Die-casting foundries need a robot that stands on a shelf above the machine and works downward. It reaches into the open die, takes out the casting and carries it to the trim press. On the floor it would block the operator and the die-change crane. The product is a six-axis, heavy-payload shelf robot arm.

The buyer is a robot maker that sells to cell builders from a catalogue. They bring their own grippers and cabinet, and expect spare units to bolt in without fitting work. The cell is hot, and release agent is sprayed in it all day.

The maker is a heavy-machine builder. It can't grind gear teeth in house, and it assembles by hand under a crane.

| Target or limit | Value |
|---|---|
| Payload | 220 kg, centre up to 300 mm in front of the tool face |
| Reach, base axis to wrist centre | 3,100 mm |
| Tool face below the shelf | at least 1,700 mm |
| Turn of the base | at least ±160° |
| Speed, each axis alone | arm 85°/s, wrist 150°/s or more |
| Repeatability | ±0.1 mm |
| Mass | at most 1,650 kg |
| Fixed base on the shelf | within 1,400 x 800 mm |
| Supply | 400 V three-phase, 9 kW |
| Protection | IP65 |
| Tool interface | ISO 9409-1-125-6-M10 |
| Cost to build, without cabinet | at most €30,000 |
| Volume | 300 a year |

**Design reasoning**

**Design decisions**

1. **Getting past the shelf's edge.** The shoulder stands 780 mm in front of the base axis and 605 mm above the shelf. The lower arm is 1,055 mm. The forearm is 1,240 mm with a 250 mm offset, so elbow to wrist is √(1,240² + 250²) = 1,265 mm, and 780 + 1,055 + 1,265 = 3,100 mm. With the arm 80° below level, the tool face is at 605 − 1,055·sin 80° − 1,265 − 250 = −1,949 mm. A shoulder only 400 mm forward would make a lighter turret. At shelf height, though, the hanging arm's inner side would be 365 mm from the base axis, and the foot's front edge is at 390 mm. At 780 mm about 355 mm stays free.

2. **One arm, to one side.** The elbow turns through 260°. A parallel rod would let the elbow motor sit at the shoulder, but it meets a dead centre within 180°. So the elbow has its own coaxial drive, and the lower arm lies beside the forearm's plane so that the two can pass.

3. **Holding the arm level.** I estimate 13.5 kN·m at the shoulder with the arm level and 220 kg at the tool face. The load's 300 mm adds 2,160 N x 0.3 m = 0.65 kN·m. A drive alone would need 1.6 times the torque of the 48 N·m motor. A gas balancer costs less than the next sizes of motor and reducer:
   - Piston 70 mm, rod 45 mm: 2,258 mm² of pulling area.
   - Two litres of nitrogen at 120 bar reach 161 bar with the arm level: 36 kN on a 182 mm lever gives 6.6 kN·m.
   - Over the full stroke the pressure settles at 213 bar. Straight after a fast move I expect 267 bar, or 60 kN, and the turret's ears are drawn for that; their fatigue strength isn't shown yet.

4. **Torque, axis by axis.** Rated output is motor torque x ratio x 0.85 for the reducer and 0.98 per gear mesh.

| Axis | Needed, N·m | Rated / peak, N·m |
|---|---|---|
| J1 | no weight; acceleration only | 4,160 / 12,250 |
| J2 | 7,800 after the balancer, worst pose (estimate) | 8,690 / 17,500 |
| J3 | 6,200, forearm level (estimate) | 6,440 / 12,250 |
| J4 | 2,160 x 0.55 = 1,190, plus the hand | 1,500 / 4,500 |
| J5 | 1,190, plus the hand | 1,540 / 3,060 |
| J6 | load's side offset only | 920 / 1,500 |

   Stretched out, the arm and load have about 6,000 kg·m² about J1 (estimate). The peak could give 2 rad/s², but the controller limits the load to 0.5 g sideways (decision 5). At 3.65 m that is 0.5 x 9.81 / 3.65 = 1.3 rad/s², so full speed takes about 1.5 s. J6 can hold the load 920 / 2,160 = 0.43 m off its axis.

5. **Gears before the reducer, never after.** A spur mesh has 0.08 mm of backlash. After J1's reducer, on a 120 mm radius, it would show as 2 mm at full reach. Before the 48:1 reducer it shows as 0.04 mm. Every joint therefore ends in a cycloidal reducer whose own main bearings carry the link; at J5 a ball bearing in the other cheek helps. J4's bearing allows 7.05 kN·m of tilting; the level forearm and load give about 4.5, or 5.15 with the load's centre 300 mm out. The manual therefore has the controller keep its acceleration below 0.35 g upward; for sideways moves alone, its usual limit of 0.5 g is enough. Upward, 5.15 x 1.35 = 6.95 kN·m is within 2% of the bearing's limit, so the forearm's mass must be calculated first.

6. **Wrist motors at the elbow.** Putting the J5 and J6 motors in the wrist would shorten the trains. It would also add 26 kg x 9.81 x 1.24 m = 316 N·m to J3, which has only about 240 to spare, and take cables through J4. All three wrist motors stand on the elbow. A tube and an inner shaft run down the hollow J4 reducer to mitre gears, then to spur gears in the two cheeks. No cable passes J4, so it turns ±360°. The price is coupled axes, which the controller must cancel.

7. **Iron for the links.** An aluminium arm as stiff as the 13 mm iron wall needs about 13 x 170 / 70 = 32 mm. Per area that weighs 32 x 2.7 = 86 against 13 x 7.1 = 92, so it saves little and costs more. At 300 a year, patterns and cores also beat welding such shapes. The turret's neck walls grow from 16 to about 34 mm toward the drum, where the shoulder's load turns a corner.

8. **Links that fit any reducer.** Each link is centred by a pilot. A dowel in the reducer's carrier only clocks it, in a slot 12 mm long that points at the axis. A round hole would fight the pilot whenever the two spacings differ. Friction carries the torque: on J2, 12 M16 x 106 kN x 0.15 x 0.105 m = 20 kN·m against a 17.5 peak. Only the mitre gears still need fitting, as their shims are chosen at assembly: spare hands and wrist cartridges must be set to one gauge length.

9. **Cables through a full turn.** Seven cables pass a sleeve of 88.9 mm bore on the J1 axis and twist over 1.2 m. Three trunks go on through 38 mm conduit, with ball swivels on the J2 and J3 axes. A fixed J1 stop would leave a dead sector, so its stop is a lever that swings ±30°.

10. **Spray.** Motors, gear rooms, connector box and battery are each sealed by themselves. The hoods only shed splashes, and the open drum and horn have drain holes. Sealing whole hoods would need long gaskets on cast faces. Heat is open: the buyer must name the cell's temperature, so that motor ratings, grease and gas pressure can be checked for it.

**How it is made**

- Seven link castings: ductile iron, sand-cast with 3 mm of stock on machined faces. Heavy bosses need chills or risers.
- Oval covers and conduit bends: cast aluminium A356.
- Spur gears: 16MnCr5, hobbed and case-hardened. J4's stage runs at 19 m/s, so flanks are ground by an outside firm.
- Shafts, studs and pins: 42CrMo4; seats and spacers: C45. Turned, with fits ground.
- Covers and boxes: laser-cut sheet, bent and welded; moulds wouldn't pay at 300 a year.
- Bought: six reducers, six brake motors in three sizes, balancer, mitre gears, bearings, seals, conduit and connectors.

**Assembly and service**

1. Fit stop, sleeve, J1 reducer and centre gear to the base; lower the turret on and fit the J1 motor.
2. Fit the J2 reducer and motor, then the lower arm.
3. Bolt the J3 reducer to the elbow, and the elbow to the arm.
4. On the bench, build hand, wrist cartridges and gears. Stand the long shafts in place, lower the tube over them, and add the J4 reducer.
5. Raise the forearm into the elbow; fit the elbow's four motors.
6. Pin on the balancer, then charge it.
7. Fit conduits, harness, covers and boxes; fill with grease. An 8 mm pin through two reamed holes sets each axis to zero.

M8 shaft-end screws are set to about 6 kN with threadlocker, because full preload would dish their 4 mm washers. The battery is changed with the controller switched on, so that the encoders keep their positions.

**Check against the brief**

| Target | Verdict |
|---|---|
| 220 kg at 300 mm | Not shown yet, because of J3: its 265:1 reducer gives 28.6 x 265 x 0.85 = 6,440 N·m, 4% above the estimated 6,200 with the forearm held level; 249:1 would fall about 2.5% short. The forearm's 250 mm offset takes part of that 4% when it hangs slightly below level, so J3's load must be worked out part by part before the reducer is ordered. The other drives meet it; the tilting load on the J5 and J6 bearings is to be tested |
| Reach 3,100 mm | Met, 3,100 |
| 1,700 mm below shelf | Met: 1,949 close to J2's stop, and 1,706 already with the arm 49° below level |
| Base ±160° | Met: the stops are at ±180°. Stretched out, J1 needs about 118 x 1.5 / 2 = 89° to halt from full speed, so the falling speed limit that the manual demands brings it to ±160° more slowly |
| Speed | Met by the gearing: arm 89 to 118°/s, wrist 169 to 277°/s. With the full load it isn't shown: at 85°/s J2's motor turns at 3,020 rpm and J3's at 3,750, but they give their rated torque at about 1,500 and 2,000. At 150°/s the wrist's motors also run above their rated 2,000. The motors' torque curves must settle this |
| ±0.1 mm | To be tested |
| 1,650 kg | Met, 1,470 |
| Base 1,400 x 800 mm | Met, about 1,245 x 700 with connectors |
| 400 V, 9 kW | 400 V met. 9 kW missed as a peak: J2 can take 7.8 kN·m x 1.48 rad/s = 11.6 kW at 85°/s. The buyer must say if a mean is meant, to be tested on the duty cycle; otherwise the cabinet needs an energy store |
| IP65 | To be tested |
| Tool interface | Met: six M10 on 125 mm, 160 mm outside, 80 mm recess, 10 mm pin hole |
| €30,000 | Not costed; served by iron castings, shared motors, folded covers and the balancer; needs quotes before release |
| 300 a year | Processes suit it; outside grinding and made-to-order reducers set the lead time |

Trade-offs, of which the first and the last stay open:

- The end stops are drawn for the drives' peak torque, though without a strength sum yet, and not for a full-speed run-away, which crushes buffers and bends the J1 lever. The arm could then strike someone, so the manual demands of every cabinet safety-rated position limits, and speed limits that fall toward the stops, to halt J1 to J3 before them; it also gives the stopping distances, which are to be measured at full load before release. Whether the cell builders' cabinets can do this must still be asked of the buyer.
- Chills can leave hard skin in the iron, so first castings are sectioned.
- The neck's root, at an estimated 100 MPa amplitude, needs strain gauges on the first arm. That is too little margin for as-cast iron whose fracture would drop the arm, so a safe neck is still missed: the root's walls must grow. How far has to be worked out by a fatigue calculation, and this uses some of the 180 kg left on mass.

The model that follows doesn't have these thicker walls, and the axis limits and stopping distances have yet to be tried out with a cabinet. Both hold up its release.

design.py (build123d, millimetres) builds the pieces and their assembly, and ends with product, the parts list, where each made piece names the folder of its shop programs. Its other words: bodies: what moves as one, the first standing still; joins: how the copies of a body hold; joints: a tree, each at 0 in the pose drawn; loops: pins that close a linkage; couples: gears, screws, belts and cables; followers: pushed along until they touch; cables: drawn only; order: each copy with the way it comes from, and how far; show: about six seconds of the product at work; stands: false if it is held, hung or bolted down; mounted: what a wall, door or bench holds; pushed: stays until it is moved on; yearly: how many are made in a year; spec: the ratings, loads, sizes and flows of such a product; drives: what moves each axis; tools: tool points with their payload. Part 1 of 5:

FILE: design.py
"""Six-axis shelf robot: 220 kg payload, 3100 reach. It stands on a shelf and works below it; heights count from the shelf."""
import math
from functools import cache
from typing import NamedTuple

from build123d import *


# ---------------------------------------------------------------- axes
SHOULDER_X, SHOULDER_Z = -780, 605
ARM_LENGTH = 1055
ELBOW_OFFSET = 250
FOREARM_LENGTH = 1240
HAND_LENGTH = 250
WRIST_TILT = 28

SHOULDER = Pos(SHOULDER_X, 0, SHOULDER_Z)
ELBOW = SHOULDER * Pos(-ARM_LENGTH, 0, 0)
FOREARM = Pos(SHOULDER_X - ARM_LENGTH - ELBOW_OFFSET, 0, 0)
WRIST = FOREARM * Pos(0, 0, SHOULDER_Z - FOREARM_LENGTH)
HAND = WRIST * Rot(0, 180 - WRIST_TILT, 0)

FLANGE_R = 79.5  # the tool flange's edge is the lowest point, and the shelf lies that high above it
SHELF = Pos(0, 0, FOREARM_LENGTH - SHOULDER_Z + HAND_LENGTH * math.cos(math.radians(WRIST_TILT)) + FLANGE_R * math.sin(math.radians(WRIST_TILT)))

# ---------------------------------------------------------------- shop standards
STOCK = 3  # machining stock on cast faces
EDGE = 0.5  # lead-in on turned edges
SLIP = 0.02  # a hub's or spigot's clearance, taken off the shaft
PILOT = 0.06  # a milled pilot's clearance; a bought unit has its catalogue's size, so there it goes on the bore
PROUD = 0.5  # a hub stands beyond its shaft's end, so that the end screw clamps it
K5, N7, H7 = 0.01, -0.02, 0.01  # a bearing is pressed by the ring that turns, on a k5 journal or in an N7 bore; its standing ring slides, in H7 or on h5
PITCH = {4: 0.7, 5: 0.8, 6: 1, 8: 1.25, 10: 1.5, 12: 1.75, 16: 2}
CLEARANCE = {4: 4.5, 5: 5.5, 6: 6.6, 8: 9, 10: 11, 12: 13.5, 16: 17.5}
COUNTERBORE = {6: 11.5, 8: 15, 10: 18, 12: 20, 16: 26}
CAP_HEAD = {4: (7, 3), 5: (8.5, 4), 6: (10, 5), 8: (13, 6), 10: (16, 8), 12: (18, 10), 16: (24, 14)}  # ISO 4762: head, key
BUTTON_HEAD = {4: (7.6, 2.2, 2.5), 5: (9.5, 2.75, 3), 6: (10.5, 3.3, 4)}  # ISO 7380: head, height, key
CIRCLIP = {20: (19, 1.2, 1.3), 45: (42.5, 1.75, 1.85), 50: (47, 2, 2.15)}  # DIN 471: groove, thickness, groove width
CLINCH_NUT = {4: (5.4, 7.9, 2), 5: (6.4, 8.7, 2), 6: (8.7, 11, 4)}  # hole, body, height
DOWEL, DOWEL_LENGTH = 10, 20  # ISO 2338 m6, in H7
DOWEL_SLOT = 12  # the length of a slot that takes a dowel's free end
SHIM = 0.5  # DIN 988 rings, chosen in steps of 0.05 at assembly
ON_FLOOR = (Align.CENTER, Align.CENTER, Align.MIN)


# ---------------------------------------------------------------- faces and patterns
def up(z, x=0, y=0):
    return Pos(x, y, z)


def down(z, x=0, y=0):
    return Pos(x, y, z) * Rot(180, 0, 0)


def near(y, x=0, z=0):
    """A face that looks toward -y; on it, points are (x, z)."""
    return Location(Plane((x, y, z), x_dir=(1, 0, 0), z_dir=(0, -1, 0)))


def far(y, x=0, z=0):
    """A face that looks toward +y; on it, points are (-x, z)."""
    return Location(Plane((x, y, z), x_dir=(-1, 0, 0), z_dir=(0, 1, 0)))


def rear(x, y=0, z=0):
    """A face that looks toward +x; on it, points are (y, z)."""
    return Location(Plane((x, y, z), x_dir=(0, 1, 0), z_dir=(1, 0, 0)))


def front(x, y=0, z=0):
    """A face that looks toward -x; on it, points are (-y, z)."""
    return Location(Plane((x, y, z), x_dir=(0, -1, 0), z_dir=(-1, 0, 0)))


def spin(angle):
    return Rot(0, 0, angle)


def normal(at):
    return Plane(at).z_dir


def polar(radius, angle):
    return radius * math.cos(math.radians(angle)), radius * math.sin(math.radians(angle))


def bolt_circle(diameter, count, start=None):
    start = 180 / count if start is None else start
    return [polar(diameter / 2, start + 360 * k / count) for k in range(count)]


def mirrored(points):
    """The points, and their mirror images across x = 0."""
    return [*points, *((-x, y) for x, y in points if x)]


def oblong(x0, x1, y0, y1, r=0):
    return [(x0, y0, r), (x1, y0, r), (x1, y1, r), (x0, y1, r)]


# ---------------------------------------------------------------- basic bodies
def outline(points):
    """A polygon; a third number rounds that corner."""
    with BuildSketch() as sketch:
        with BuildLine():
            Polyline(*(p[:2] for p in points), close=True)
        make_face()
        for x, y, *radius in points:
            if radius and radius[0]:
                fillet(sketch.vertices().sort_by_distance((x, y, 0))[0], radius[0])
    return sketch.face()


def prism(at, shape, depth, taper=0):
    """An outline on a face, extruded along the face's normal."""
    with BuildPart() as body:
        extrude(outline(shape) if isinstance(shape, list) else shape, depth, dir=(0, 0, 1), taper=taper)
    return body.solid().moved(at)


def rod(at, d, length, end=None):
    """A cylinder that stands on a face, or a cone with the diameter end at its top."""
    return Solid.make_cone(d / 2, end / 2, length, Plane(at)) if end else Solid.make_cylinder(d / 2, length, Plane(at))


def spun(points, at=Location()):
    """An outline of (radius, height) revolved about a face's normal."""
    with BuildPart() as body:
        revolve(Plane.XZ * outline(points), Axis.Z)
    return body.solid().moved(at)


def pad(at, length, width, depth, angle=0):
    """A drafted boss with round ends, whose top is the face at."""
    with BuildPart() as body:
        with BuildSketch():
            SlotOverall(length, width, rotation=angle) if length > width else Circle(width / 2)
        extrude(amount=-depth, taper=-4)
    return body.solid().moved(at)


def skin(sections, ruled=False):
    return Solid.make_loft([s.outer_wire() for s in sections], ruled)


def pipe(points, bend):
    """The centre line of a pipe through points, with one bend radius."""
    with BuildLine() as path:
        FilletPolyline(*points, radius=bend)
    return path.wire()


def hose(path, d, bore=0):
    with BuildPart() as body:
        with BuildSketch(Plane(path @ 0, z_dir=path % 0)):
            Circle(d / 2)
            if bore:
                Circle(bore / 2, mode=Mode.SUBTRACT)
        sweep(path=path)
    return body.solid()


# ---------------------------------------------------------------- machined features
class Seat(NamedTuple):
    """A round face, recess or bore, cut from over above the face to depth below it."""
    at: Location
    d: float
    depth: float = 0
    inner: float = 0  # inside this diameter there is no metal
    over: float = STOCK + 1
    lead: float = 0  # lead-in chamfer; a seat with one is a fit
    points: tuple = ((0, 0),)

    def cutters(self):
        r = self.d / 2
        mouth = [(r, -self.lead), (r + self.lead, 0), (r + self.lead, self.over)] if self.lead else [(r, self.over)]
        cutter = spun([(0, -self.depth), (r, -self.depth), *mouth, (0, self.over)])
        return [cutter.moved(self.at * Pos(*p)) for p in self.points]


class Flat(NamedTuple):
    """A pad that is faced; the outline lies in the air all round it."""
    at: Location
    length: float
    width: float
    points: tuple = ((0, 0),)
    over: float = STOCK + 1

    def cutters(self):
        return [prism(self.at * Pos(*p), oblong(-self.length / 2, self.length / 2, -self.width / 2, self.width / 2), self.over) for p in self.points]


class Pocket(NamedTuple):
    """A square seat with round corners."""
    at: Location
    side: float
    inner: float  # the cored hole in its middle
    corner: float = 10
    over: float = STOCK + 1

    def cutters(self):
        return [prism(self.at, oblong(-self.side / 2, self.side / 2, -self.side / 2, self.side / 2, self.corner), self.over)]


class Holes(NamedTuple):
    """Drilled holes; tapped ones are drawn at their major diameter, and blind ones go on as the tap drill left them."""
    at: Location
    points: list
    d: float
    depth: float
    tapped: bool = False
    blind: bool = False
    over: float = 0.5
    pitch: float = 0
    reamed: bool = False

    def lead(self):
        return self.pitch or PITCH[self.d]

    def core(self):
        return round(self.d - self.lead() + 0.01, 1) if self.tapped else self.d - 0.5 * self.reamed

    def drilled(self):
        return self.depth + (2 * self.lead() if self.tapped and self.blind else 0)

    def cutters(self):
        r, c, deep = self.d / 2, self.core() / 2, self.drilled()
        end = [(0, -deep - 0.6 * c), (c, -deep), (c, -self.depth)] if self.blind else [(0, -deep)]
        cutter = spun(list(dict.fromkeys([*end, (r, -self.depth), (r, self.over), (0, self.over)])))
        return [cutter.moved(self.at * Pos(*p)) for p in self.points]


class SpotFace(Seat):
    """A face that a flat drill reaches through the bore before it."""


class BackFace(Seat):
    """A face that is cut from behind, through its own bore."""


class Key(NamedTuple):
    """A parallel key DIN 6885 A, and the depths of its keyways."""
    width: float
    height: float
    length: float
    in_shaft: float
    in_hub: float


SMALL_KEY, LARGE_KEY, LOW_KEY = Key(6, 6, 20, 3.5, 2.8), Key(14, 9, 28, 5.5, 3.8), Key(14, 6, 28, 4, 2.1)  # for shafts of 17 to 22, of 44 to 50, and the low form for hollow ones


class Keyway(NamedTuple):
    """A slot with round ends along x, sunk into a shaft's crown."""
    at: Location
    length: float
    depth: float
    width: float

    def cutters(self):
        with BuildSketch() as slot:
            SlotOverall(self.length, self.width)
        return [prism(self.at * up(-self.depth), slot.face(), self.depth + 1)]


class DowelSlot(Keyway):
    """A slot along x in a flat face, which guides a dowel by its two flanks."""


class Bolts(NamedTuple):
    """A set of screws: the face under their heads, and the grip from there to the tapped face."""
    at: Location
    points: list
    size: int
    length: float
    grip: float
    button: bool = False

    def places(self):
        return [self.at * Pos(*p) for p in self.points]

    def clear(self, over=0.5):
        return Holes(self.at, self.points, CLEARANCE[self.size], self.grip + 0.5, over=over)

    def sunk(self, over):
        return Seat(self.at, COUNTERBORE[self.size], over=over, points=self.points)

    def tapped(self, through=0, over=0.5):
        depth = through or self.length - self.grip + math.ceil(1.5 * PITCH[self.size])
        return Holes(self.at * up(-self.grip), self.points, self.size, depth, True, not through, over)

    def clinched(self, sheet):
        """Holes for clinch nuts, where the sheet is too thin to tap."""
        return Holes(self.at * up(-self.grip), self.points, CLINCH_NUT[self.size][0], sheet + 1)

    def behind(self, sheet):
        return [at * down(-self.grip - sheet) for at in self.places()]


def dowel_hole(at, depth=DOWEL_LENGTH / 2 + 1):
    return Holes(at, [(0, 0)], DOWEL, depth, blind=True, reamed=True)


def dowel_slot(at):
    return DowelSlot(at, DOWEL_SLOT, DOWEL_LENGTH / 2 + 1, DOWEL + PILOT)


def within(origin, features):
    """Features of the robot, in the coordinates of the piece that stands at origin."""
    return [f._replace(at=origin.inverse() * f.at) for f in features]


def machine(features):
    """Cuts the features into the piece that is being built."""
    for stage in range(3):  # faces and recesses, then fits, then holes
        cutters = [cutter for f in features if stage == (2 if isinstance(f, Holes | DowelSlot) else isinstance(f, Seat) and f.lead > 0) for cutter in f.cutters()]
        if cutters:
            add(cutters, mode=Mode.SUBTRACT)


def keyway(d, z, key=SMALL_KEY):
    """The keyway of a shaft about z, on its +x side."""
    return Keyway(Location(Plane((d / 2, 0, z), x_dir=(0, 0, 1), z_dir=(1, 0, 0))), key.length, key.in_shaft, key.width)


def hub_keyway(bore, z0, z1, width=SMALL_KEY.width, depth=SMALL_KEY.in_hub):
    return prism(up(z0), oblong(0, bore / 2 + depth, -width / 2, width / 2), z1 - z0)


# ---------------------------------------------------------------- turned pieces
class Round(NamedTuple):
    """A turned piece from z = start: outside and inside are steps of (diameter, z where the step ends)."""
    start: float
    outside: list
    inside: list = []
    grooves: list = []  # (diameter, z from, width)
    bore_grooves: list = []

    def line(self, inner=False):
        """The (radius, z) of one side from the bottom up, with its edges broken."""
        steps, way = (self.inside, -1) if inner else (self.outside, 1)
        points, z0 = [], self.start
        for k, (d, z1) in enumerate(steps):
            r, broken = d / 2, [d > 0 and (not 0 <= n < len(steps) or way * (d - steps[n][0]) > 2.5 * EDGE) for n in (k - 1, k + 1)]
            points += [(r - way * EDGE, z0), (r, z0 + EDGE)] if broken[0] else [(r, z0)]
            points += [(r, z1 - EDGE), (r - way * EDGE, z1)] if broken[1] else [(r, z1)]
            z0 = z1
        return points

    def end(self):
        return self.outside[-1][1]

    def body(self):
        inside = self.line(True) or [(0, self.start), (0, self.end())]
        with BuildPart() as piece:
            add(spun(self.line() + inside[::-1]))
            for d, z, width in self.grooves:
                add(spun(oblong(d / 2, d, z, z + width)), mode=Mode.SUBTRACT)
            for d, z, width in self.bore_grooves:
                add(rod(up(z), d, width), mode=Mode.SUBTRACT)
        return piece.solid()


# ---------------------------------------------------------------- gear teeth
PRESSURE_ANGLE = math.radians(20)
BACKLASH = 0.04  # taken off each tooth, so twice this in a mesh


class Gear(NamedTuple):
    module: float
    teeth: int
    z0: float
    z1: float

    def tip(self):
        return self.module * (self.teeth + 2)


def involute(angle):
    return math.tan(angle) - angle


def hobbed_flank(m, z):
    """(radius, angle from the middle of the gap) along a flank, from the root that the hob's corner leaves to the tip."""
    r, corner = m * z / 2, 0.38 * m
    sunk = 1.25 * m - corner
    aside = math.pi * m / 4 + BACKLASH / 2 - sunk * math.tan(PRESSURE_ANGLE) - corner / math.cos(PRESSURE_ANGLE)
    points = []
    for slope in (90, 60, 40, 28, 20):
        s = math.radians(slope)
        u = sunk / math.tan(s)
        x, y = r - sunk - corner * math.sin(s), u + corner * math.cos(s)
        points.append((math.hypot(x, y), math.atan2(y, x) + (aside - u) / r))
    start = points[-1][0]
    for k in range(1, 5):
        radius = start + (r + m - start) * k / 4
        points.append((radius, (math.pi * m / 4 + BACKLASH / 2) / r - involute(PRESSURE_ANGLE) + involute(math.acos(r * math.cos(PRESSURE_ANGLE) / radius))))
    return points


def tooth_edges(flank, teeth, k=0):
    """One tooth and the root after it; a gap lies on +x."""
    def at(radius, angle):
        return Vector(radius * math.cos(angle), radius * math.sin(angle))
    step = 2 * math.pi / teeth
    rising, falling = [at(r, k * step + a) for r, a in flank], [at(r, (k + 1) * step - a) for r, a in flank[::-1]]
    return [Edge.make_spline(rising), Edge.make_three_point_arc(rising[-1], at(flank[-1][0], (k + 0.5) * step), falling[0]),
            Edge.make_spline(falling), Edge.make_line(falling[-1], at(flank[0][0], (k + 1) * step + flank[0][1]))]


def toothed(flank, teeth):
    """The outline of a wheel from one flank."""
    return Face(Wire([edge for k in range(teeth) for edge in tooth_edges(flank, teeth, k)]))


def patterned(part, count, *core):
    """A part that is repeated round z, face to face with its neighbours and with the core."""
    first, *others = (*core, *(part.moved(spin(360 * k / count)) for k in range(count)))
    return first.fuse(*others, glue=True)


def tooth_gaps(gear):
    """What the hob takes from the blank."""
    teeth = toothed(hobbed_flank(gear.module, gear.teeth), gear.teeth)
    ring = Face(Wire.make_circle(gear.tip() / 2 + 2), [teeth.outer_wire()])
    return Solid.extrude(ring.moved(up(gear.z0)), (0, 0, gear.z1 - gear.z0))


def spline_bore(spline):
    return spline.module * (spline.teeth - 0.5)


def socket_flank(spline):
    """A flank of the involute socket that takes a hobbed spline, from inside its bore to beyond the spline's tips."""
    m, r = spline.module, spline.module * spline.teeth / 2
    radii = [r + m * (0.4 * k - 0.35) for k in range(5)]
    return [(radius, math.pi * m / 4 / r - involute(PRESSURE_ANGLE) + involute(math.acos(r * math.cos(PRESSURE_ANGLE) / radius))) for radius in radii]


def meshed(driver, driver_teeth, at, teeth):
    """The place at, turned about its axis until its teeth lie in the driver's gaps."""
    a, b = Plane(driver), Plane(at)
    ways = (b.z_dir, a.z_dir) if abs(a.z_dir.dot(b.z_dir)) < 0.5 else (b.origin - a.origin, a.origin - b.origin)
    first, second = (math.degrees(math.atan2(w.dot(p.y_dir), w.dot(p.x_dir))) for w, p in zip(ways, (a, b)))
    return at * spin((second - (0.5 - first * driver_teeth / 360) * 360 / teeth) % (360 / teeth))


# ---------------------------------------------------------------- sheet metal
class Folded(NamedTuple):
    """Sheet bent along z: line runs along its outside, turning left at each bend."""
    t: float
    line: list
    length: float

    def radius(self):
        return math.ceil(1.3 * self.t)

    def inner(self):
        ways = [(Vector(b) - Vector(a)).normalized() for a, b in zip(self.line, self.line[1:])]
        lefts = [Vector(-w.Y, w.X) for w in ways]
        return [tuple(Vector(p) + (a + b) * (self.t / (1 + a.dot(b))))[:2] for p, a, b in zip(self.line, lefts[:1] + lefts, lefts + lefts[-1:])]

    def body(self):
        def bent(points, r):
            return [points[0], *((*p, r) for p in points[1:-1]), points[-1]]
        return prism(Location(), bent(self.line, self.radius() + self.t) + bent(self.inner(), self.radius())[::-1], self.length)


THIN, SHEET, STOUT, PLATE, THICK = 1.9, 2.28, 3.04, 4.76, 12.7  # stock sheet
GASKET, GASKET_GAP = 4, 2.7  # foam as cut, and as squeezed
BONDED_SEAL, SEAL_THICKNESS = {4: (4.5, 7), 8: (8.7, 14)}, 1  # bore, outside


# ================================================================ sizes of the drives
class Motor(NamedTuple):
    flange: float
    plate: float
    spigot: float
    circle: float
    screw: int
    shaft: float
    reach: float  # flange face to shaft end
    key: tuple  # width, length, height above the shaft, depth of the hub's keyway
    end_screw: int
    stator: float  # where stator, brake and encoder end
    brake: float
    length: float
    plugs: list  # mouths of the power and the encoder plug
    plug_way: tuple

    def bolts(self, at):
        return Bolts(at * up(self.plate), bolt_circle(self.circle, 4), self.screw, {12: 35, 8: 25}[self.screw], self.plate)

    def end_bolt(self, at):
        return Bolts(at * down(-self.reach - END_GRIP), [(0, 0)], self.end_screw, {12: 20, 8: 16}[self.end_screw], END_GRIP)


WASHER_THICKNESS = 4
END_GRIP = WASHER_THICKNESS + PROUD
MOTOR_SHOULDER = 8  # from the flange face to the shaft's shoulder
MAIN_MOTOR = Motor(176, 20, 114.3, 200, 12, 35, 79, (10, 50, 3, 3.3), 12, 180, 233, 265, [(101, -16, 165), (101, 16, 165)], (0, 0, -1))  # the common 180 frame with its 114.3 h7 spigot
SHOULDER_MOTOR = MAIN_MOTOR._replace(stator=230, brake=283, length=315, plugs=[(101, -16, 215), (101, 16, 215)])
WRIST_MOTOR = Motor(130, 14, 110, 145, 8, 22, 55, (6, 20, 2.5, 2.8), 8, 150, 188, 215, [(66, -30, 170), (66, -30, 200)], (1, 0, 0))


class Reducer(NamedTuple):
    """A cycloidal reducer from its carrier's face at z = 0."""
    at: Location
    ratio: int
    carrier: float
    length: float
    case: Round
    input: Round
    o_ring: float  # bore of the ring in the carrier's face
    mouth: float = 0  # a hollow one's bore in that face


O_RING_CORD, O_RING_GROOVE = 3, (4, 2.3)  # groove: width, depth
# The reducers are built to the robot maker's order; their ratios, lengths and bolt patterns are not the catalogue's
J1 = Reducer(up(200), 48, 330, 120, Round(28, [(426, 76), (516, 100), (390, 120)]), Round(10, [(140, 125), (190, 146), (129.96, 156)], [(104, 156)]), 306, 104)
J2 = Reducer(SHOULDER * far(-132), 213, 300, 170, Round(10, [(353, 24), (395, 56), (353, 76), (340, 170)]), Round(90, [(55, 192)], [(0, 126), (35, 192)]), 270)
J3 = Reducer(ELBOW * far(-172), 265, 240, 137, Round(6, [(284, 22), (325, 50), (284, 68), (274, 137)]), Round(50, [(55, 155)], [(0, 86), (35, 155)]), 214)
J4 = Reducer(FOREARM * up(279), 52, 232, 106, Round(6, [(252, 18), (295, 54), (252, 106)]), Round(8, [(90, 107), (120, 115), (69.96, 125)], [(56, 125)]), 208, 72)
J5 = Reducer(WRIST * far(44), 59, 140, 80, Round(9, [(174, 24), (212, 40), (202, 46), (221, 76), (156, 80)]), Round(20, [(34, 80)], [(0, 50), (20, 80)]), 128)
J6 = Reducer(HAND * down(228), 41, 124, 74, Round(6, [(178, 26), (183, 70), (140, 74)]), Round(20, [(32, 125.5)], [(0, 98), (20, 125.5)]), 76)

# Screws at reducers, motors and shafts are class 12.9 with a zinc-flake coat, which brings no hydrogen in; every screw is set with threadlocker.
J1_CARRIER_BOLTS = Bolts(up(300), bolt_circle(264, 12), 16, 130, 100)
J1_CASE_BOLTS = Bolts(up(328), [polar(236, a) for a in (*range(92, 293, 20), 330, 344, 358)], 16, 50, 28)  # between the deck and the horn
J2_CARRIER_BOLTS = Bolts(SHOULDER * near(-158), bolt_circle(210, 12), 16, 50, 26)
J2_CASE_BOLTS = Bolts(SHOULDER * near(-108), bolt_circle(374, 16), 12, 55, 32)
J3_CARRIER_BOLTS = Bolts(ELBOW * near(-198), bolt_circle(180, 12), 16, 50, 26)
J3_CASE_BOLTS = Bolts(ELBOW * near(-139), bolt_circle(304, 24), 10, 35, 17)
J4_CARRIER_BOLTS = Bolts(FOREARM * up(370), bolt_circle(156, 8), 12, 110, 91)
J4_CASE_BOLTS = Bolts(FOREARM * down(310), bolt_circle(272, 12), 10, 40, 23)
J5_CARRIER_BOLTS = Bolts(HAND * far(108), mirrored([polar(53, 90 - a) for a in range(50, 180, 26)]), 12, 80, 64)
J5_CASE_BOLTS = Bolts(WRIST * far(133), bolt_circle(176, 16), 8, 25, 13)
J6_CARRIER_BOLTS = Bolts(HAND * up(239), bolt_circle(102, 12), 10, 25, 11)
J6_CASE_BOLTS = Bolts(HAND * up(202), bolt_circle(160, 12), 8, 60, 44)

# The spur gears run at up to 19 m/s. A gear grinder outside this shop grinds their flanks to ISO grade 6 after hardening; here they are hobbed to that finished size
# Spur gears and splines
J1_PINION, J1_GEAR = Gear(3, 22, -MAIN_MOTOR.reach - PROUD, -47), Gear(3, 80, 0, 25)
J4_PINION, J4_GEAR = Gear(2, 48, -77, -57), Gear(2, 116, 0, 18)
J5_PINION, J5_GEAR = Gear(2.5, 33, -WRIST_MOTOR.reach - PROUD, -31), Gear(2.5, 77, 7, 25)
CHEEK_GEAR = Gear(3, 50, 8, 26)
J6_PINION, J6_IDLER_GEAR, J6_GEAR = (CHEEK_GEAR._replace(teeth=teeth) for teeth in (30, 55, 60))
J5_SPLINE, J6_SPLINE = Gear(1, 42, 195, 213), Gear(1, 17, 227, 245)  # on the two stubs, from the wrist's apex

DECK_Z, J1_MOTOR_WAY = 420, 45  # the J1 motor's seat, and its bearing from the axis
DECK = spin(J1_MOTOR_WAY) * up(DECK_Z)
J1_MOTOR_OFFSET = J1_GEAR.module * (J1_PINION.teeth + J1_GEAR.teeth) / 2
ELBOW_DECK_Z = 470
J1_MOTOR = DECK * Pos(J1_MOTOR_OFFSET, 0) * spin(-90)
J2_MOTOR = SHOULDER * far(75) * spin(180)
J3_MOTOR = ELBOW * far(-5) * spin(-90)
J4_MOTOR = FOREARM * up(ELBOW_DECK_Z, 96, 133) * spin(90)
J5_MOTOR = FOREARM * up(ELBOW_DECK_Z, -35, 133) * spin(90)
J6_MOTOR = FOREARM * up(ELBOW_DECK_Z) * spin(90)
MAIN_MOTORS, WRIST_MOTORS = (J1_MOTOR, J2_MOTOR, J3_MOTOR), (J4_MOTOR, J5_MOTOR, J6_MOTOR)

J1_GEAR_AT, J4_GEAR_AT, J5_GEAR_AT = J1.at * up(146), J4.at * up(115), FOREARM * up(414)
J1_GEAR_BOLTS = Bolts(J1_GEAR_AT * up(J1_GEAR.z1), bolt_circle(160, 6), 8, 40, J1_GEAR.z1)
J4_GEAR_BOLTS = Bolts(J4_GEAR_AT * up(J4_GEAR.z1), bolt_circle(100, 6), 6, 25, J4_GEAR.z1)


# The wrist's gear trains. Each shaft's z runs out from the apex of its mitre pair.
class Mitre(NamedTuple):
    module: float
    teeth: int
    face: float
    bore: float
    z0: float  # from the apex: the hub's front face, and the bearing behind the hub and its shim
    z1: float
    hub: float
    key: Key = SMALL_KEY


APEX_Z = 2 * CHEEK_GEAR.module * CHEEK_GEAR.teeth  # above the J5 axis
J5_IDLER_Z, J6_IDLER_Z = APEX_Z / 2, J6_GEAR.module * (J6_GEAR.teeth + J6_IDLER_GEAR.teeth) / 2
SMALL_MITRE = Mitre(2.5, 24, 12, 20, 22, 44, 32)
TUBE_MITRE = Mitre(3, 34, 16, 45, 48, 82, 64, LARGE_KEY)
CROSS_MITRE = Mitre(3, 34, 16, 20, 60, 82, 32)
FAR_SHIFT = CROSS_MITRE.z1 - SMALL_MITRE.z1  # the far cheek lies this much further out than the near one
SEAT_FACE, SEAT_END, POCKET_FLOOR, CHEEK_FACE = 96, 102, 104, 122  # in the near cheek, from the middle plane
NECK_Z = 145  # the wrist housing's top, above the apex
B6004, B3004, B6804, B6009, B6010, B61914, B2208 = (20, 42, 12), (20, 42, 16), (20, 32, 7), (45, 75, 16), (50, 80, 16), (70, 100, 16), (40, 80, 28)
SLEEVE_SEAL, TILT_SEAL, NECK_SEAL, STUB_SEAL, TUBE_SEAL = (100, 120, 12), (70, 100, 10), (45, 75, 8), (20, 32, 7), (55, 72, 8)  # DIN 3760
SEAL_PRESS = 0.08  # their rubber shell is this much larger than its bore

APEX = WRIST * up(APEX_Z)
J5_CROSS = meshed(APEX, TUBE_MITRE.teeth, APEX * far(0), CROSS_MITRE.teeth)
J5_IDLER = meshed(J5_CROSS, CHEEK_GEAR.teeth, WRIST * far(0, z=J5_IDLER_Z), CHEEK_GEAR.teeth)
J5_INPUT = meshed(J5_IDLER, CHEEK_GEAR.teeth, WRIST * far(0), CHEEK_GEAR.teeth)
J6_CROSS = meshed(APEX, SMALL_MITRE.teeth, APEX * near(0), SMALL_MITRE.teeth)
J6_IDLER = meshed(J6_CROSS, J6_PINION.teeth, WRIST * near(0, z=J6_IDLER_Z), J6_IDLER_GEAR.teeth)
J6_AXLE = meshed(J6_IDLER, J6_IDLER_GEAR.teeth, WRIST * near(0), J6_GEAR.teeth)
J6_INPUT = meshed(J6_AXLE, SMALL_MITRE.teeth, HAND, SMALL_MITRE.teeth)
MITRE_SHAFTS = (J5_CROSS * up(FAR_SHIFT), J6_CROSS, J6_AXLE, J6_INPUT)
SMALL_SEATS = (APEX * near(0), WRIST * near(0), HAND)
LARGE_SEAT = APEX * far(FAR_SHIFT)
IDLER_SEATS = (WRIST * far(FAR_SHIFT, z=J5_IDLER_Z), WRIST * near(0, z=J6_IDLER_Z))
SHAFT_END = SEAT_END + CHEEK_GEAR.z1 - PROUD
IDLER_BEARING_Z, STUD_PILOT = SEAT_END + (CHEEK_GEAR.z0 + CHEEK_GEAR.z1 - B3004[2]) / 2, 5
STUD_FACE, STUD_END = POCKET_FLOOR - 1, IDLER_BEARING_Z + B3004[2] - PROUD

SMALL_SEAT_BOLTS = [Bolts(at * up(SEAT_END), bolt_circle(86, 4), 6, 14, SEAT_END - SEAT_FACE) for at in SMALL_SEATS]
LARGE_SEAT_BOLTS = Bolts(LARGE_SEAT * up(SEAT_END), bolt_circle(126, 4), 6, 14, SEAT_END - SEAT_FACE)
NECK_SEAT_BOLTS = Bolts(APEX * up(NECK_Z + 8), bolt_circle(126, 4, 22.5), 6, 20, 8)
NECK_BOLTS = Bolts(APEX * up(NECK_Z + 32), bolt_circle(164, 8, 0), 12, 50, 32)
SHAFT_END_BOLTS = [Bolts(at * up(SHAFT_END + END_GRIP), [(0, 0)], 8, 16, END_GRIP) for at in MITRE_SHAFTS[:3]]
IDLER_BOLTS = [Bolts(at * up(STUD_END + END_GRIP), [(0, 0)], 8, 45, STUD_END + END_GRIP - STUD_FACE + STUD_PILOT) for at in IDLER_SEATS]
J5_INPUT_BOLT = Bolts(WRIST * far(FAR_SHIFT + SHAFT_END + END_GRIP), [(0, 0)], 8, 90, 76)

# A dowel clocks each link on its carrier, and the wrist on its tube; it is pressed into the piece under its face
# The pilot alone centres a link, so the link takes the carrier's dowel in a slot that points at the axis
DOWELS = {1: J1.at * down(0, 132), 2: J2.at * down(0, 105), 3: J3.at * down(0, 90), 4: J4.at * spin(22.5) * down(0, 58), 5: HAND * near(44, 0, -53) * spin(90), 6: J6.at * down(0, 28),
          7: APEX * up(NECK_Z, *polar(82, 67.5))}
DOWEL_SEATS = {n: dowel_hole(at) for n, at in DOWELS.items()}
DOWEL_MATES = {n: (dowel_slot if n < 7 else dowel_hole)(at * down(0)) for n, at in DOWELS.items()}

# Each axis stands at zero when a pin of 8 slides through a reamed hole in one link into one in the next. The face where it goes in, and the two holes as (from, depth)
ZERO_PINS = {1: (up(325, 312, 110), (0, 23), (70, 16)), 2: (SHOULDER * near(-158, 44, -236), (0, 33), (40, 31)), 3: (ELBOW * near(-218, -131), (0, 51), (52, 12)),
             4: (FOREARM * spin(60) * down(246, 136), (0, 38), (51, 14)), 5: (HAND * far(152, 0, 134), (0, 54), (58, 12)), 6: (HAND * up(HAND_LENGTH, -72), (0, 27), (28, 12))}
ZERO_HOLES = {axis: [Holes(at * up(-start), [(0, 0)], 8, depth, blind=k == 1 and axis != 2, over=1.5, reamed=True) for k, (start, depth) in enumerate(holes)] for axis, (at, *holes) in ZERO_PINS.items()}

# the oval covers
OVAL_TOP, OVAL_BOTTOM, OVAL_RIM = 109, 117, 18  # radii of the two ends, and the width of the joint face
COVER_HEIGHT, COVER_SCREW_SEAT = 25, 12
COVER_SCREWS = mirrored([(0, APEX_Z + 100), (77, APEX_Z + 64), (100, 296), (102, 228), (104, 146), (106, 72), (108, -4), (88, -63), (36, -102)])
COVERS = (WRIST * near(-CHEEK_FACE), WRIST * far(CHEEK_FACE + FAR_SHIFT))
COVER_BOLTS = [Bolts(at * up(COVER_SCREW_SEAT), COVER_SCREWS, 6, 25, COVER_SCREW_SEAT) for at in COVERS]

# ---------------------------------------------------------------- balancer
BALANCER_Y = -235
HORN_PIN = (306, 683)
ARM_PIN = (-31, 186)  # from the J2 axis
PIN_D, PIN_HEAD, PIN_LENGTH, CAP_D, CAP_THICKNESS, EYE_D, EYE_WIDTH = 40, 50, 142, 100, 10, 110, 36
ARM_OUTSIDE, HORN_OUTSIDE = -335, -306
PINS = (near(HORN_OUTSIDE + 7, *HORN_PIN), SHOULDER * near(ARM_OUTSIDE + 7, *ARM_PIN))
PIN_BOLTS = [Bolts(at * up(3.5), bolt_circle(72, 6), 6, 16, 3.5) for at in PINS]
PIN_END_BOLTS = [Bolts(at * up(3.5), [(0, 0)], 8, 16, 3.5) for at in PINS]
REAR_EYE, FRONT_EYE = near(BALANCER_Y, *HORN_PIN), SHOULDER * near(BALANCER_Y, *ARM_PIN)
BALANCER_LENGTH = (FRONT_EYE.position - REAR_EYE.position).length
BALANCER = Location(Plane(REAR_EYE.position, x_dir=(0, 1, 0), z_dir=FRONT_EYE.position - REAR_EYE.position)) * spin(-90)
BALANCER_STROKE = (-226, 160)
FORK_HALF = 26  # from the middle of an eye to the near ear as cast, and to the far ear's spot face
EYE_PLAY = 0.2  # of the inner ring between the pin's shoulder and the spacer

# ---------------------------------------------------------------- end stops
# The controller's safety-rated axis limits brake J1 to J3 before their ends. The stops behind them catch a jogging or released axis, and bear its drive's peak torque;
# a run-away at full speed crushes the buffer and bends the lever, and both are then renewed.
BUFFER_D, BUFFER_HEIGHT = 34, 12.5
STOP_PIVOT = up(228, 350)
STOP_SWING, STOP_LENGTH, STOP_WIDTH, STOP_THICKNESS, STOP_BORE, STOP_SPIGOT = 30, 90, 30, 25.4, 25, 25
STOP_BUSH = Round(-STOP_SPIGOT, [(STOP_BORE - 0.1, 26), (40, 30)], [(CLEARANCE[12], 30)])
STOP_BOLT = Bolts(STOP_PIVOT * up(STOP_BUSH.end()), [(0, 0)], 12, 70, STOP_BUSH.end() + STOP_SPIGOT)
STOP_FACE, STOP_TOP = STOP_WIDTH / 2 + BUFFER_HEIGHT, 256
STOP_DOG = [(-261, 27), (-291, 10, 2), (-291, -10, 2), (-261, -27)]  # its flanks lie flat on the swung lever
SHOULDER_DOG, SHOULDER_DOG_R, SHOULDER_DOG_Y = (159.5, 183), 255, -80  # bearings of its two faces from the J2 axis
ELBOW_LUG, ELBOW_LUG_R, ELBOW_LUG_Y = (-128, -110), 187, -144  # the same for the elbow's lug, from the J3 axis
ELBOW_DOG = (33, 47)  # and for the arm's dog that meets its back


def sector(centre, radii, angles, depth):
    """A block between two radii and two bearings, standing on the face centre."""
    (r0, r1), (a0, a1) = radii, angles
    return spun(oblong(r0, r1, 0, depth), centre) & prism(centre, [(0, 0), polar(2 * r1, a0), polar(2 * r1, a1)], depth)


def around(centre, angle, r, way=1):
    """A face that looks along a circle about the normal of centre."""
    return centre * spin(angle) * Pos(r, 0) * (far(0) if way > 0 else near(0))


# The buffers' seats: J1 on both stop blocks; J2 on both faces of the arm's dog; J3 on both faces of the elbow's lug
BUFFERS = [*(STOP_PIVOT * spin(side * STOP_SWING) * (far if side > 0 else near)(-side * STOP_FACE, -56, 11) for side in (1, -1)),
           *(around(SHOULDER * near(SHOULDER_DOG_Y), angle, SHOULDER_DOG_R, way) for angle, way in zip(SHOULDER_DOG, (-1, 1))),
           *(around(ELBOW * near(ELBOW_LUG_Y), angle, ELBOW_LUG_R, way) for angle, way in zip(ELBOW_LUG, (-1, 1)))]
BUFFER_STUDS = [Bolts(at, [(0, 0)], 8, 12, 0) for at in BUFFERS]

# ---------------------------------------------------------------- covers, boxes and conduit fittings
BOX_X, BOX_LENGTH, BOX_HALF, BOX_BOTTOM, BOX_TOP = 395, 420, 225, 2, 200
BOX_FRONT = rear(BOX_X)
BOX_TRAY = BOX_FRONT * up(PLATE)
BOX_BACK = BOX_TRAY * up(BOX_LENGTH)
BOX_LID = up(BOX_TOP, BOX_TRAY.position.X)
BOX_RIM = BOX_LID * up(-GASKET_GAP - THICK)  # the lid bears on the walls, and squeezes the foam on this rim
RIM_WIDTH, RIM_HALF = 20, BOX_HALF - SHEET
BOX_WINDOW = oblong(-115, 115, 55, 172, 15)
BOX_BOLTS = Bolts(BOX_TRAY * up(SEAL_THICKNESS), mirrored([(175, 45), (175, 155)]), 8, 16, PLATE + SEAL_THICKNESS)
LID_SCREWS = [(RIM_WIDTH / 2 + (BOX_LENGTH - RIM_WIDTH) * i / 3, (RIM_HALF - RIM_WIDTH / 2) * (2 * k / 3 - 1)) for i in range(4) for k in range(4) if {i, k} & {0, 3}]
LID_BOLTS = Bolts(BOX_LID * up(SHEET), LID_SCREWS, 4, 10, SHEET + GASKET_GAP, True)
CUTOUT_24B = (112, 36)
ENTRY = BOX_TRAY * Pos(0, 100)  # the frame that seals and grips the cables where they leave the box
ENTRY_BOLTS = Bolts(ENTRY * up(15), mirrored([(65, -16), (65, 16)]), 4, 20, 15)
ENTRY_PORTS = [(22 * column, 9.5 * row) for column, row in ((-1, -1), (-2, -1), (-2, 1), (-1, 1), (0, 1), (1, -1), (0, -1), (2, 1), (2, -1))]
SLEEVE_CABLES, BATTERY_LEAD, EARTH_LEAD = (12, 7, 14, 7, 16, 15, 16), 4, 5  # diameters
IN_SLEEVE = [polar(30, 360 * k / len(SLEEVE_CABLES) + 10) for k in range(len(SLEEVE_CABLES))]
COMB, COMB_THICKNESS = up(DECK_Z + STOCK), 8  # it holds the cables on the turret, so that they twist in the sleeve
COMB_SLEEVE = Round(0, [(8.4, COMB_THICKNESS), (15, COMB_THICKNESS + 1.5)], [(CLEARANCE[6], COMB_THICKNESS + 1.5)])  # the screws clamp these, and not the plastic
COMB_BOLTS = Bolts(COMB * up(COMB_SLEEVE.end()), bolt_circle(146, 2, J1_MOTOR_WAY + 90), 6, 16, COMB_SLEEVE.end())
CONNECTORS = (BOX_BACK * up(PLATE, -105, 130), BOX_BACK * up(PLATE, 105, 130))
CONNECTOR_BOLTS = [Bolts(at * up(5), mirrored([(65, -17.5), (65, 17.5)]), 4, 10, 5) for at in CONNECTORS]  # size 24 B bulkhead housing
EARTH = BOX_BACK * down(0, -170, 50) * spin(-90)
KEYPAD = BOX_BACK * up(PLATE, -20, 55)  # the six buttons that release the brakes
KEYPAD_BOLTS = Bolts(KEYPAD * up(4), mirrored([(62, -26), (62, 26)]), 4, 10, 4)
LUG_THICKNESS, LUG_REACH, LUG_BARREL, EARTH_WASHER_THICKNESS = 1.7, 18, 5.5, 1.6
EARTH_SEATS = (down(152, 125, 70), ELBOW * near(-218, 158, -33))  # under the base's deck, and inside the lower arm
EARTH_BOLTS = [Bolts(at * up(LUG_THICKNESS + EARTH_WASHER_THICKNESS), [(0, 0)], 6, 16, LUG_THICKNESS + EARTH_WASHER_THICKNESS) for at in EARTH_SEATS]
BOARD_X, BOARD_Z, BOARD_SIZE, BOARD_PITCH, BOARD_THICKNESS, STANDOFF = 527, 106, (60, 144), 126, 1.6, 20
BOARD_HOLES = [(0, -BOARD_PITCH / 2), (0, BOARD_PITCH / 2)]
BRAKE_PLUGS, BATTERY_PLUGS = [(18, 50), (22, 0), (-23, 0)], [(0, 40), (0, -30)]  # in and out, and the keypad
BOARD_WALLS = (far(SHEET - BOX_HALF, BOARD_X, BOARD_Z), near(BOX_HALF - SHEET, BOARD_X, BOARD_Z))
BOARDS = [at * up(STANDOFF) for at in BOARD_WALLS]
BOARD_BOLTS = [Bolts(at * up(BOARD_THICKNESS), BOARD_HOLES, 4, 8, BOARD_THICKNESS) for at in BOARDS]
STANDOFF_BOLTS = [Bolts(at * down(-SHEET - SEAL_THICKNESS), BOARD_HOLES, 4, 8, SHEET + SEAL_THICKNESS) for at in BOARD_WALLS]

BATTERY_LID = far(345, 0, 112)
BATTERY_LID_SHAPE, BATTERY_WINDOW = oblong(-100, 100, -66, 66, 10), oblong(-76, 76, -48, 48, 12)
BATTERY_LID_BOLTS = Bolts(BATTERY_LID * up(PLATE), mirrored([(89, -45), (89, 45)]), 6, 12, PLATE, True)
BATTERY = BATTERY_LID * down(0)
BATTERY_BOLTS = Bolts(BATTERY * up(3), mirrored([(60, 0)]), 4, 8, 3)

J1_COVER = DECK * Pos(160, 0, STOCK)
J1_COVER_DEPTH, J1_COVER_WIDTH, J1_COVER_HEIGHT = 206, 236, 340
J1_COVER_BOLTS = Bolts(J1_COVER * up(PLATE), [(x, y) for x in (-70, 45) for y in (-132, 132)], 6, 16, PLATE)
J1_COVER_WAY = -50  # from here to the seam, wall and foot are open below, so that the cover lifts off its cables
J2_COVER = SHOULDER * far(75 + STOCK)
J2_COVER_SHAPE, J2_COVER_SEAM, J2_COVER_HEIGHT = [(110, 125), (-250, 125), (-250, -225), (5, -225), (110, -160)], -50, 315
J2_COVER_BOLTS = Bolts(J2_COVER * up(PLATE), [(152, -60), (152, 60), (30, 152), (-90, 152)], 6, 16, PLATE)

ELBOW_BOX_BOTTOM, ELBOW_BOX_TOP = 355, 710
ELBOW_BOX = FOREARM * up(ELBOW_BOX_BOTTOM)
ELBOW_BOX_SHAPE = [(365, 305), (-20, 305), (-103, 215), (-103, -63), (-68, -100), (80, -100)]
ELBOW_BOX_BACK = [(262, ELBOW_BOX_BOTTOM - 2), (365, 485), (365, ELBOW_BOX_TOP)]  # as (x, z)
ELBOW_BOX_BOLTS = [Bolts(FOREARM * front(-103), [(-196, 370), (-125, 385)], 5, 8, THIN, True),
                   Bolts(FOREARM * far(305), [(-100, 378), (-235, 378)], 5, 8, THIN, True)]
ELBOW_FLOOR_BOLTS = Bolts(FOREARM * down(ELBOW_BOX_BOTTOM - STOUT), [(-80, -180), (30, -196), (160, -110)], 6, 12, STOUT)
ELBOW_GROMMET = FOREARM * up(ELBOW_BOX_BOTTOM, 214, 75)
JUNCTION = FOREARM * up(ELBOW_BOX_BOTTOM, 75, 258)
JUNCTION_BOLTS = Bolts(JUNCTION * up(4), [(-40, -27), (40, 27)], 4, 10, 4)
USER_SOCKETS = (BOX_BACK * up(PLATE, 105, 55), FOREARM * rear(365, 250, 560))
USER_SOCKET_BOLTS = [Bolts(at * up(4), bolt_circle(44, 4), 4, 10, 4) for at in USER_SOCKETS]
# Screws shut the hoods' fixing points for the user's equipment: on the elbow, on the shoulder, and on both halves of the J1 cover.
HOOD_BOLTS = [Bolts(face, points, 5, 6, THIN, True) for face, points in (
    (FOREARM * front(-103), [(-100, 492), (-38, 492)]), (SHOULDER * front(-J2_COVER_SHAPE[0][0]), [(-360, -145), (-266, -145)]),
    *((J1_COVER * spin(a) * near(-J1_COVER_WIDTH / 2), [(-75, 137)]) for a in (0, 180)))]

HUB_FACE, RECESS_FLOOR = -176, -218  # outer faces of the lower arm's two flanges
HUB_COVERS = (SHOULDER * near(HUB_FACE), ELBOW * near(RECESS_FLOOR))
HUB_COVER_BOLTS = [Bolts(at * up(THIN), points, 5, 10, THIN, True) for at, points in zip(HUB_COVERS, (bolt_circle(130, 3, 30), [polar(118, 150), polar(118, 210)]))]

CONDUIT, CONDUIT_ROOT, CONDUIT_BORE, CONDUIT_RIB, CONDUIT_BEND = 46, 42.5, 38, 9, 56  # over and between its ribs, and inside; the ribs' pitch; the radius of bends, fittings and swivels
CLAMP_AXIS, FITTING_AXIS, SOCKET_D, SOCKET = 23, 34, 54, 16  # heights above a plate; outside and depth of the sockets that take a conduit or a bend
PAD_Y, ELBOW_PAD_Y = 10 - HORN_OUTSIDE, -163  # the pads on the horn, and on the elbow
HORN_PLATE, SHOULDER_PLATE, ELBOW_PLATE = near(-PAD_Y), SHOULDER * near(-287), FOREARM * near(ELBOW_PAD_Y)
CLAMPS = (HORN_PLATE * up(PLATE, -75, 472), SHOULDER_PLATE * up(PLATE, -76, -52), HUB_COVERS[1] * up(THIN, 118))
FITTINGS = (HORN_PLATE * up(PLATE, 200, 472) * spin(180), ELBOW_PLATE * up(PLATE, 84, 316) * spin(85))
FITTING_TURNS = ((FITTING_AXIS, 90), (22, 45))  # where each fitting's way turns, and how far
CLAMP_HOLES = [(0, -33), (0, 33)]
CLAMP_BOLTS = [Bolts(at * up(15), CLAMP_HOLES, 6, length, 15 + plate) for at, length, plate in zip(CLAMPS + FITTINGS, (30, 25, 30, 30, 25), (PLATE, 0, THIN, PLATE, 0))]
SHOULDER_PLATE_BOLTS = Bolts(SHOULDER_PLATE * up(PLATE), [(-112, -136), (-86, -136)], 6, 16, PLATE)
ELBOW_PLATE_BOLTS = Bolts(ELBOW_PLATE * up(PLATE), mirrored([(13, 348)]), 6, 16, PLATE)
SHOULDER_BEND_Y, ELBOW_BEND_Y = -287 - PLATE - CLAMP_AXIS, RECESS_FLOOR - THIN - CLAMP_AXIS
SHOULDER_MOUTH, ELBOW_MOUTH = -414, -316  # both bends end on their joint's axis, and along it
SHOULDER_BEND = [(-240, -282, -52), (-125, SHOULDER_BEND_Y, -52), (0, SHOULDER_BEND_Y, -52), (0, -377, 0), (0, SHOULDER_MOUTH, 0)]
ELBOW_BEND = [(200, ELBOW_BEND_Y, 0), (0, ELBOW_BEND_Y, 0), (0, ELBOW_MOUTH, 0)]
SWIVELS = (SHOULDER * near(SHOULDER_MOUTH) * spin(-45), ELBOW * near(ELBOW_MOUTH) * spin(215))
SWIVEL_OUTLETS = [at * rear(CONDUIT_BEND + 2, 0, CONDUIT_BEND) for at in SWIVELS]
FITTING_INLETS = [at * up(height) * Rot(0, angle, 0) * up(math.ceil(CONDUIT_BEND * math.tan(math.radians(angle / 2)) + 1)) for at, (height, angle) in zip(FITTINGS, FITTING_TURNS)]


def seen(at, *point):
    return tuple((at * Pos(*point)).position)


# Each conduit is fast in its fitting and its swivel, and keeps its shape. The elbow's stays outside the arm until it is 230 from the axis, so that the arm passes it at both ends of J3
CONDUITS = (([seen(FITTING_INLETS[0]), seen(FITTING_INLETS[0], 0, 0, 50), *(seen(CLAMPS[0], x, 0, CLAMP_AXIS) for x in (50, -185)), (-425, -440, 468), seen(SWIVEL_OUTLETS[0], 0, 0, 76), seen(SWIVEL_OUTLETS[0])], 180),
            ([seen(SWIVEL_OUTLETS[1]), seen(SWIVEL_OUTLETS[1], 0, 0, 156), seen(FITTING_INLETS[1], 0, 0, 115), seen(FITTING_INLETS[1])], 95))  # corners and radius

# Each gear room has a way in and a way out for its grease, at its two ends, shut by taper plugs DIN 906 M10 x 1: the face, and the wall behind it.
PLUGS = [(up(402, -110, 110), 22, "turret"), (up(402, 110, -110), 22, "turret"), (J2_COVER * up(0, -128, 80), 37, "turret"), (J2_COVER * up(0, -128, -80), 37, "turret"),
         *((ELBOW * far(STOCK - 5, *p), 33, "elbow") for p in ((-115, 0), (0, -115))), *((FOREARM * up(ELBOW_DECK_Z + STOCK, *p), 32, "elbow") for p in ((100, 32), (60, -84), (-85, -35), (-85, 40))),
         (WRIST * Rot(0, -18, 0) * front(-OVAL_BOTTOM, 149), 22, "forearm"), (WRIST * Rot(0, 18, 0) * rear(OVAL_BOTTOM, 149), 22, "forearm"),
         (HAND * near(-70, 52, -126), 20, "hand"), (HAND * near(-70, -40, -105), 20, "hand"), (HAND * far(44, 52, -126), 30, "hand"), (HAND * far(44, -40, -105), 30, "hand"),
         (HAND * spin(-52) * rear(94, 0, 138), 46, "hand"),
         (WRIST * Rot(0, 18, 0) * rear(OVAL_BOTTOM, -111), 22, "forearm"), (WRIST * rear(107.5, 20, 350), 36, "forearm"), (J1.at * far(213, 0, 38), 48, "J1 case")]  # near cheek, mitre room and J1's drain


def plug_holes(link):
    return [Holes(at, [(0, 0)], 10, wall, True, over=1, pitch=1) for at, wall, owner in PLUGS if owner == link]


def spare(at, points, size, depth, through=False):
    """Tapped holes for the user's equipment."""
    return Holes(at, points, size, depth, True, not through, 1)


def earth_cuts(k):
    """A spot face that is left bare of paint, and the hole for an earth screw."""
    return [Seat(EARTH_SEATS[k], 20), EARTH_BOLTS[k].tapped()]


# ================================================================ base
FOOT = [(-390, -205, 40), (-250, -345, 40), (335, -345, 30), (390, -290, 30), (390, 290, 30), (335, 345, 30), (-250, 345, 40), (-390, 205, 40)]
FOOT_UNDER, FOOT_TOP, BASE_TOP = 6, 38, 225
ANCHORS = [(x, side * y) for x, y in ((-340, 170), (-215, 295), (215, 295), (335, 262)) for side in (-1, 1)]  # for M24
FOOT_PADS = [[(-380, 130, 15), (-300, 130, 15), (-175, 255, 15), (-175, 335, 15), (-250, 335, 30), (-380, 200, 30)], [(175, 255, 15), (290, 220, 15), (380, 220, 15), (380, 288, 20), (332, 335, 20), (175, 335, 15)]]
JACKING_HOLES = [(-352, -70), (-352, 70), (130, -318), (-130, -318), (145, 318), (-145, 318), (350, -190), (350, 190)]
DOME = [(318, 36), (302, 46, 25), (297, 100, 500), (281, 175, 300), (260, BASE_TOP + STOCK, 10)]
DOME_INSIDE = [(286, -40), (282, 100, 500), (266, 172, 200), (252, 203, 15), (190, 203, 15), (172, 156, 15), (47, 156), (47, 240)]
TUNNEL_HALF, TUNNEL_TOP = 150, 203
SLEEVE_COLLAR = 4


@cache
def base_outside():
    with BuildPart() as base:
        add(prism(up(FOOT_UNDER), FOOT, FOOT_TOP - FOOT_UNDER, taper=3))
        for side in (-1, 1):
            add([prism(up(-STOCK), [(x, side * y, r) for x, y, r in shape], FOOT_UNDER + STOCK + 1) for shape in FOOT_PADS])
        add(spun([(0, 36), *DOME, (0, BASE_TOP + STOCK)]))
        add(prism(rear(150), oblong(-TUNNEL_HALF, TUNNEL_HALF, 20, TUNNEL_TOP, 14), BOX_X - 160))  # cable tunnel
        add(prism(rear(BOX_X - 24), oblong(-BOX_HALF, BOX_HALF, FOOT_UNDER + 2, TUNNEL_TOP - 2, 5), 24))
        add(prism(BATTERY_LID * up(-150), oblong(-105, 105, -90, 70, 12), 150))  # battery housing
        add([pad(up(BASE_TOP - 2, *polar(258, a)), 38, 38, 60) for a in (90, 180, 270)])
        add(pad(STOP_PIVOT * up(STOCK), 60, 60, 33))
        for side, buffer in zip((-1, 1), BUFFERS):
            block = prism(near(34 * side), [(296, 195), (296, STOP_TOP, 4), (362, STOP_TOP, 8), (388, 195)], -106 * side)
            add(block - prism(buffer, oblong(-120, 120, -60, 60), 80))  # stop blocks
    return base.solid()


@cache
def base_room():
    """The room inside, with the cores' prints."""
    with BuildPart() as room:
        add(spun([(0, -40), *DOME_INSIDE, (0, 240)]))
        add(prism(rear(235), BOX_WINDOW, BOX_X - 200))
        add(prism(BATTERY_LID * up(-105), BATTERY_WINDOW, 140))
        add(rod(up(200 + STOCK), J1.carrier - 2 * STOCK, 50))
        add(pad(EARTH_SEATS[0] * up(STOCK), 18, 18, 10), mode=Mode.SUBTRACT)
    return room.solid()


@cache
def base_casting():
    with BuildPart() as base:
        add(base_outside())
        add(base_room(), mode=Mode.SUBTRACT)
    return base.solid()


BASE_CUTS = [
    Flat(down(0), 230, 230, [(-278, -232), (-278, 232)]), Flat(down(0), 230, 140, [(278, -278), (278, 278)]),
    Seat(up(BASE_TOP), 530, inner=J1.carrier - 8), Seat(up(BASE_TOP), J1.carrier + PILOT, BASE_TOP - 200, inner=90, over=1, lead=1),
    Seat(J1.at, 114, SLEEVE_COLLAR, inner=90), Seat(J1.at * up(-SLEEVE_COLLAR), 100, 42, inner=94, over=0.2, lead=1),  # for the cable sleeve, whose collar the carrier shuts in
    J1_CARRIER_BOLTS.tapped(), DOWEL_MATES[1], Holes(up(FOOT_TOP), ANCHORS, 25, FOOT_TOP + 1), Holes(up(FOOT_TOP), [(-280, -232), (275, 290)], 20, FOOT_TOP + 1),
    spare(up(FOOT_TOP), JACKING_HOLES, 12, FOOT_TOP - FOOT_UNDER + 1, True), BOX_BOLTS.tapped(), BATTERY_LID_BOLTS.tapped(),
    Seat(STOP_PIVOT, 64), Seat(STOP_PIVOT, STOP_BORE, STOP_SPIGOT, over=0.2, lead=0.5), STOP_BOLT.tapped(), *(stud.tapped() for stud in BUFFER_STUDS[:2]), ZERO_HOLES[1][1], *earth_cuts(0),
    spare(front(-279, 0, 208), [(0, 0)], 8, 12), spare(near(-279, 0, 208), [(0, 0)], 8, 12)]


def make_base():
    with BuildPart() as base:
        add(base_casting())
        machine(BASE_CUTS)
    return base.part


# ================================================================ turret
DRUM, DRUM_INSIDE, DRUM_RIM, TURRET_BOTTOM, TURRET_FLOOR = 281, 267, 520, 300, 328  # radii and heights
SHOULDER_FACE, TURRET_WALL = -120, 16
NECK_ROWS = [(-760, -118, 72, 394, 800), (-680, -118, 72, 393, 752), (-590, -118, 72, 390, 714), (-500, -118, 73, 374, 688), (-410, -118, 92, 340, 671),
             (-325, -121, 122, 310, 661), (-260, -141, 150, 306, 657), (-195, -192, 192, 306, 655)]  # x, near and far side, bottom, top
# The shoulder's whole load turns a corner where the neck's sides meet the drum, so both walls thicken inward toward it
NECK_SIDES = [TURRET_WALL] * 4 + [19, 26, 34, 44]  # row by row
DRUM_THICKENING = 13  # at the front, where the J1 case's screws keep room for a socket
DRUM_TOP = [(-330, 672), (-285, 658, 40), (-245, 625, 60), (-212, 549, 120), (-150, DRUM_RIM, 90), (330, DRUM_RIM), (330, 720), (-330, 720)]
HORN_BOTTOM, HORN_INSIDE, HORN_EAR, HORN_FAR, HORN_FAR_EAR = 403, -286, 20, -158, 26
NEAR_EAR = [(-135, HORN_BOTTOM, 10), (236, HORN_BOTTOM, 25), (320, 534, 200), (384, 754, 55), (236, 750, 55), (145, 657, 400), (55, 582, 400), (-55, 528, 250), (-135, 516, 10)]
# The far ear takes half of the balancer's 60 kN. It runs on through the drum's wall, down to the floor and the gear case.
FAR_EAR = [(40, TURRET_FLOOR), (200, TURRET_FLOOR), (200, HORN_BOTTOM), (236, HORN_BOTTOM, 25), (304, 534, 200), (384, 754, 55), (236, 750, 55), (172, 654, 200), (146, 545, 200), (112, 440, 90), (40, 396)]
DRAIN_Z, DRAIN_PAD = TURRET_FLOOR + STOCK + 5.5, near(-DRUM - 2)
DRAINS = [Holes(DRAIN_PAD, mirrored([(27, DRAIN_Z)]), 10, 22), Holes(spin(-9) * rear(DRUM, 0, DRAIN_Z), [(0, 0)], 10, 20),
          Holes(up(422, 242, -250) * Rot(0, 122, 0), [(0, 0)], 10, 32, over=1.5)]  # the drum and the horn are open to the spray
HORN_WINDOW = [(55, 506, 10), (200, 506, 10), (180, 560, 45), (90, 566, 45)]
HORN_POCKET = [(60, 430, 10), (222, 430, 15), (272, 520), (60, 520)]  # between the ears
LUG_Y, LUG_Z = DRUM + 2, 341
LUG_HOLES = mirrored([(116, LUG_Z), (178, LUG_Z)])
TURRET_PAD = SHOULDER * up(228, 0, -84)  # for a lifting eye
HORN_HOLES, MARK_HOLES = [(262, 620), (262, 589)], [(-771, 355), (-744, 355)]


def neck(wall=0, sides=(0,) * len(NECK_ROWS)):
    """The box that carries the shoulder out from the drum."""
    return skin([rear(x) * outline(oblong(y0 + side, y1 - side, z0 + wall, z1 - wall, 24 - wall)) for (x, y0, y1, z0, z1), side in zip(NECK_ROWS, sides)])


def far_ear():
    return prism(near(HORN_FAR), FAR_EAR, HORN_FAR_EAR)
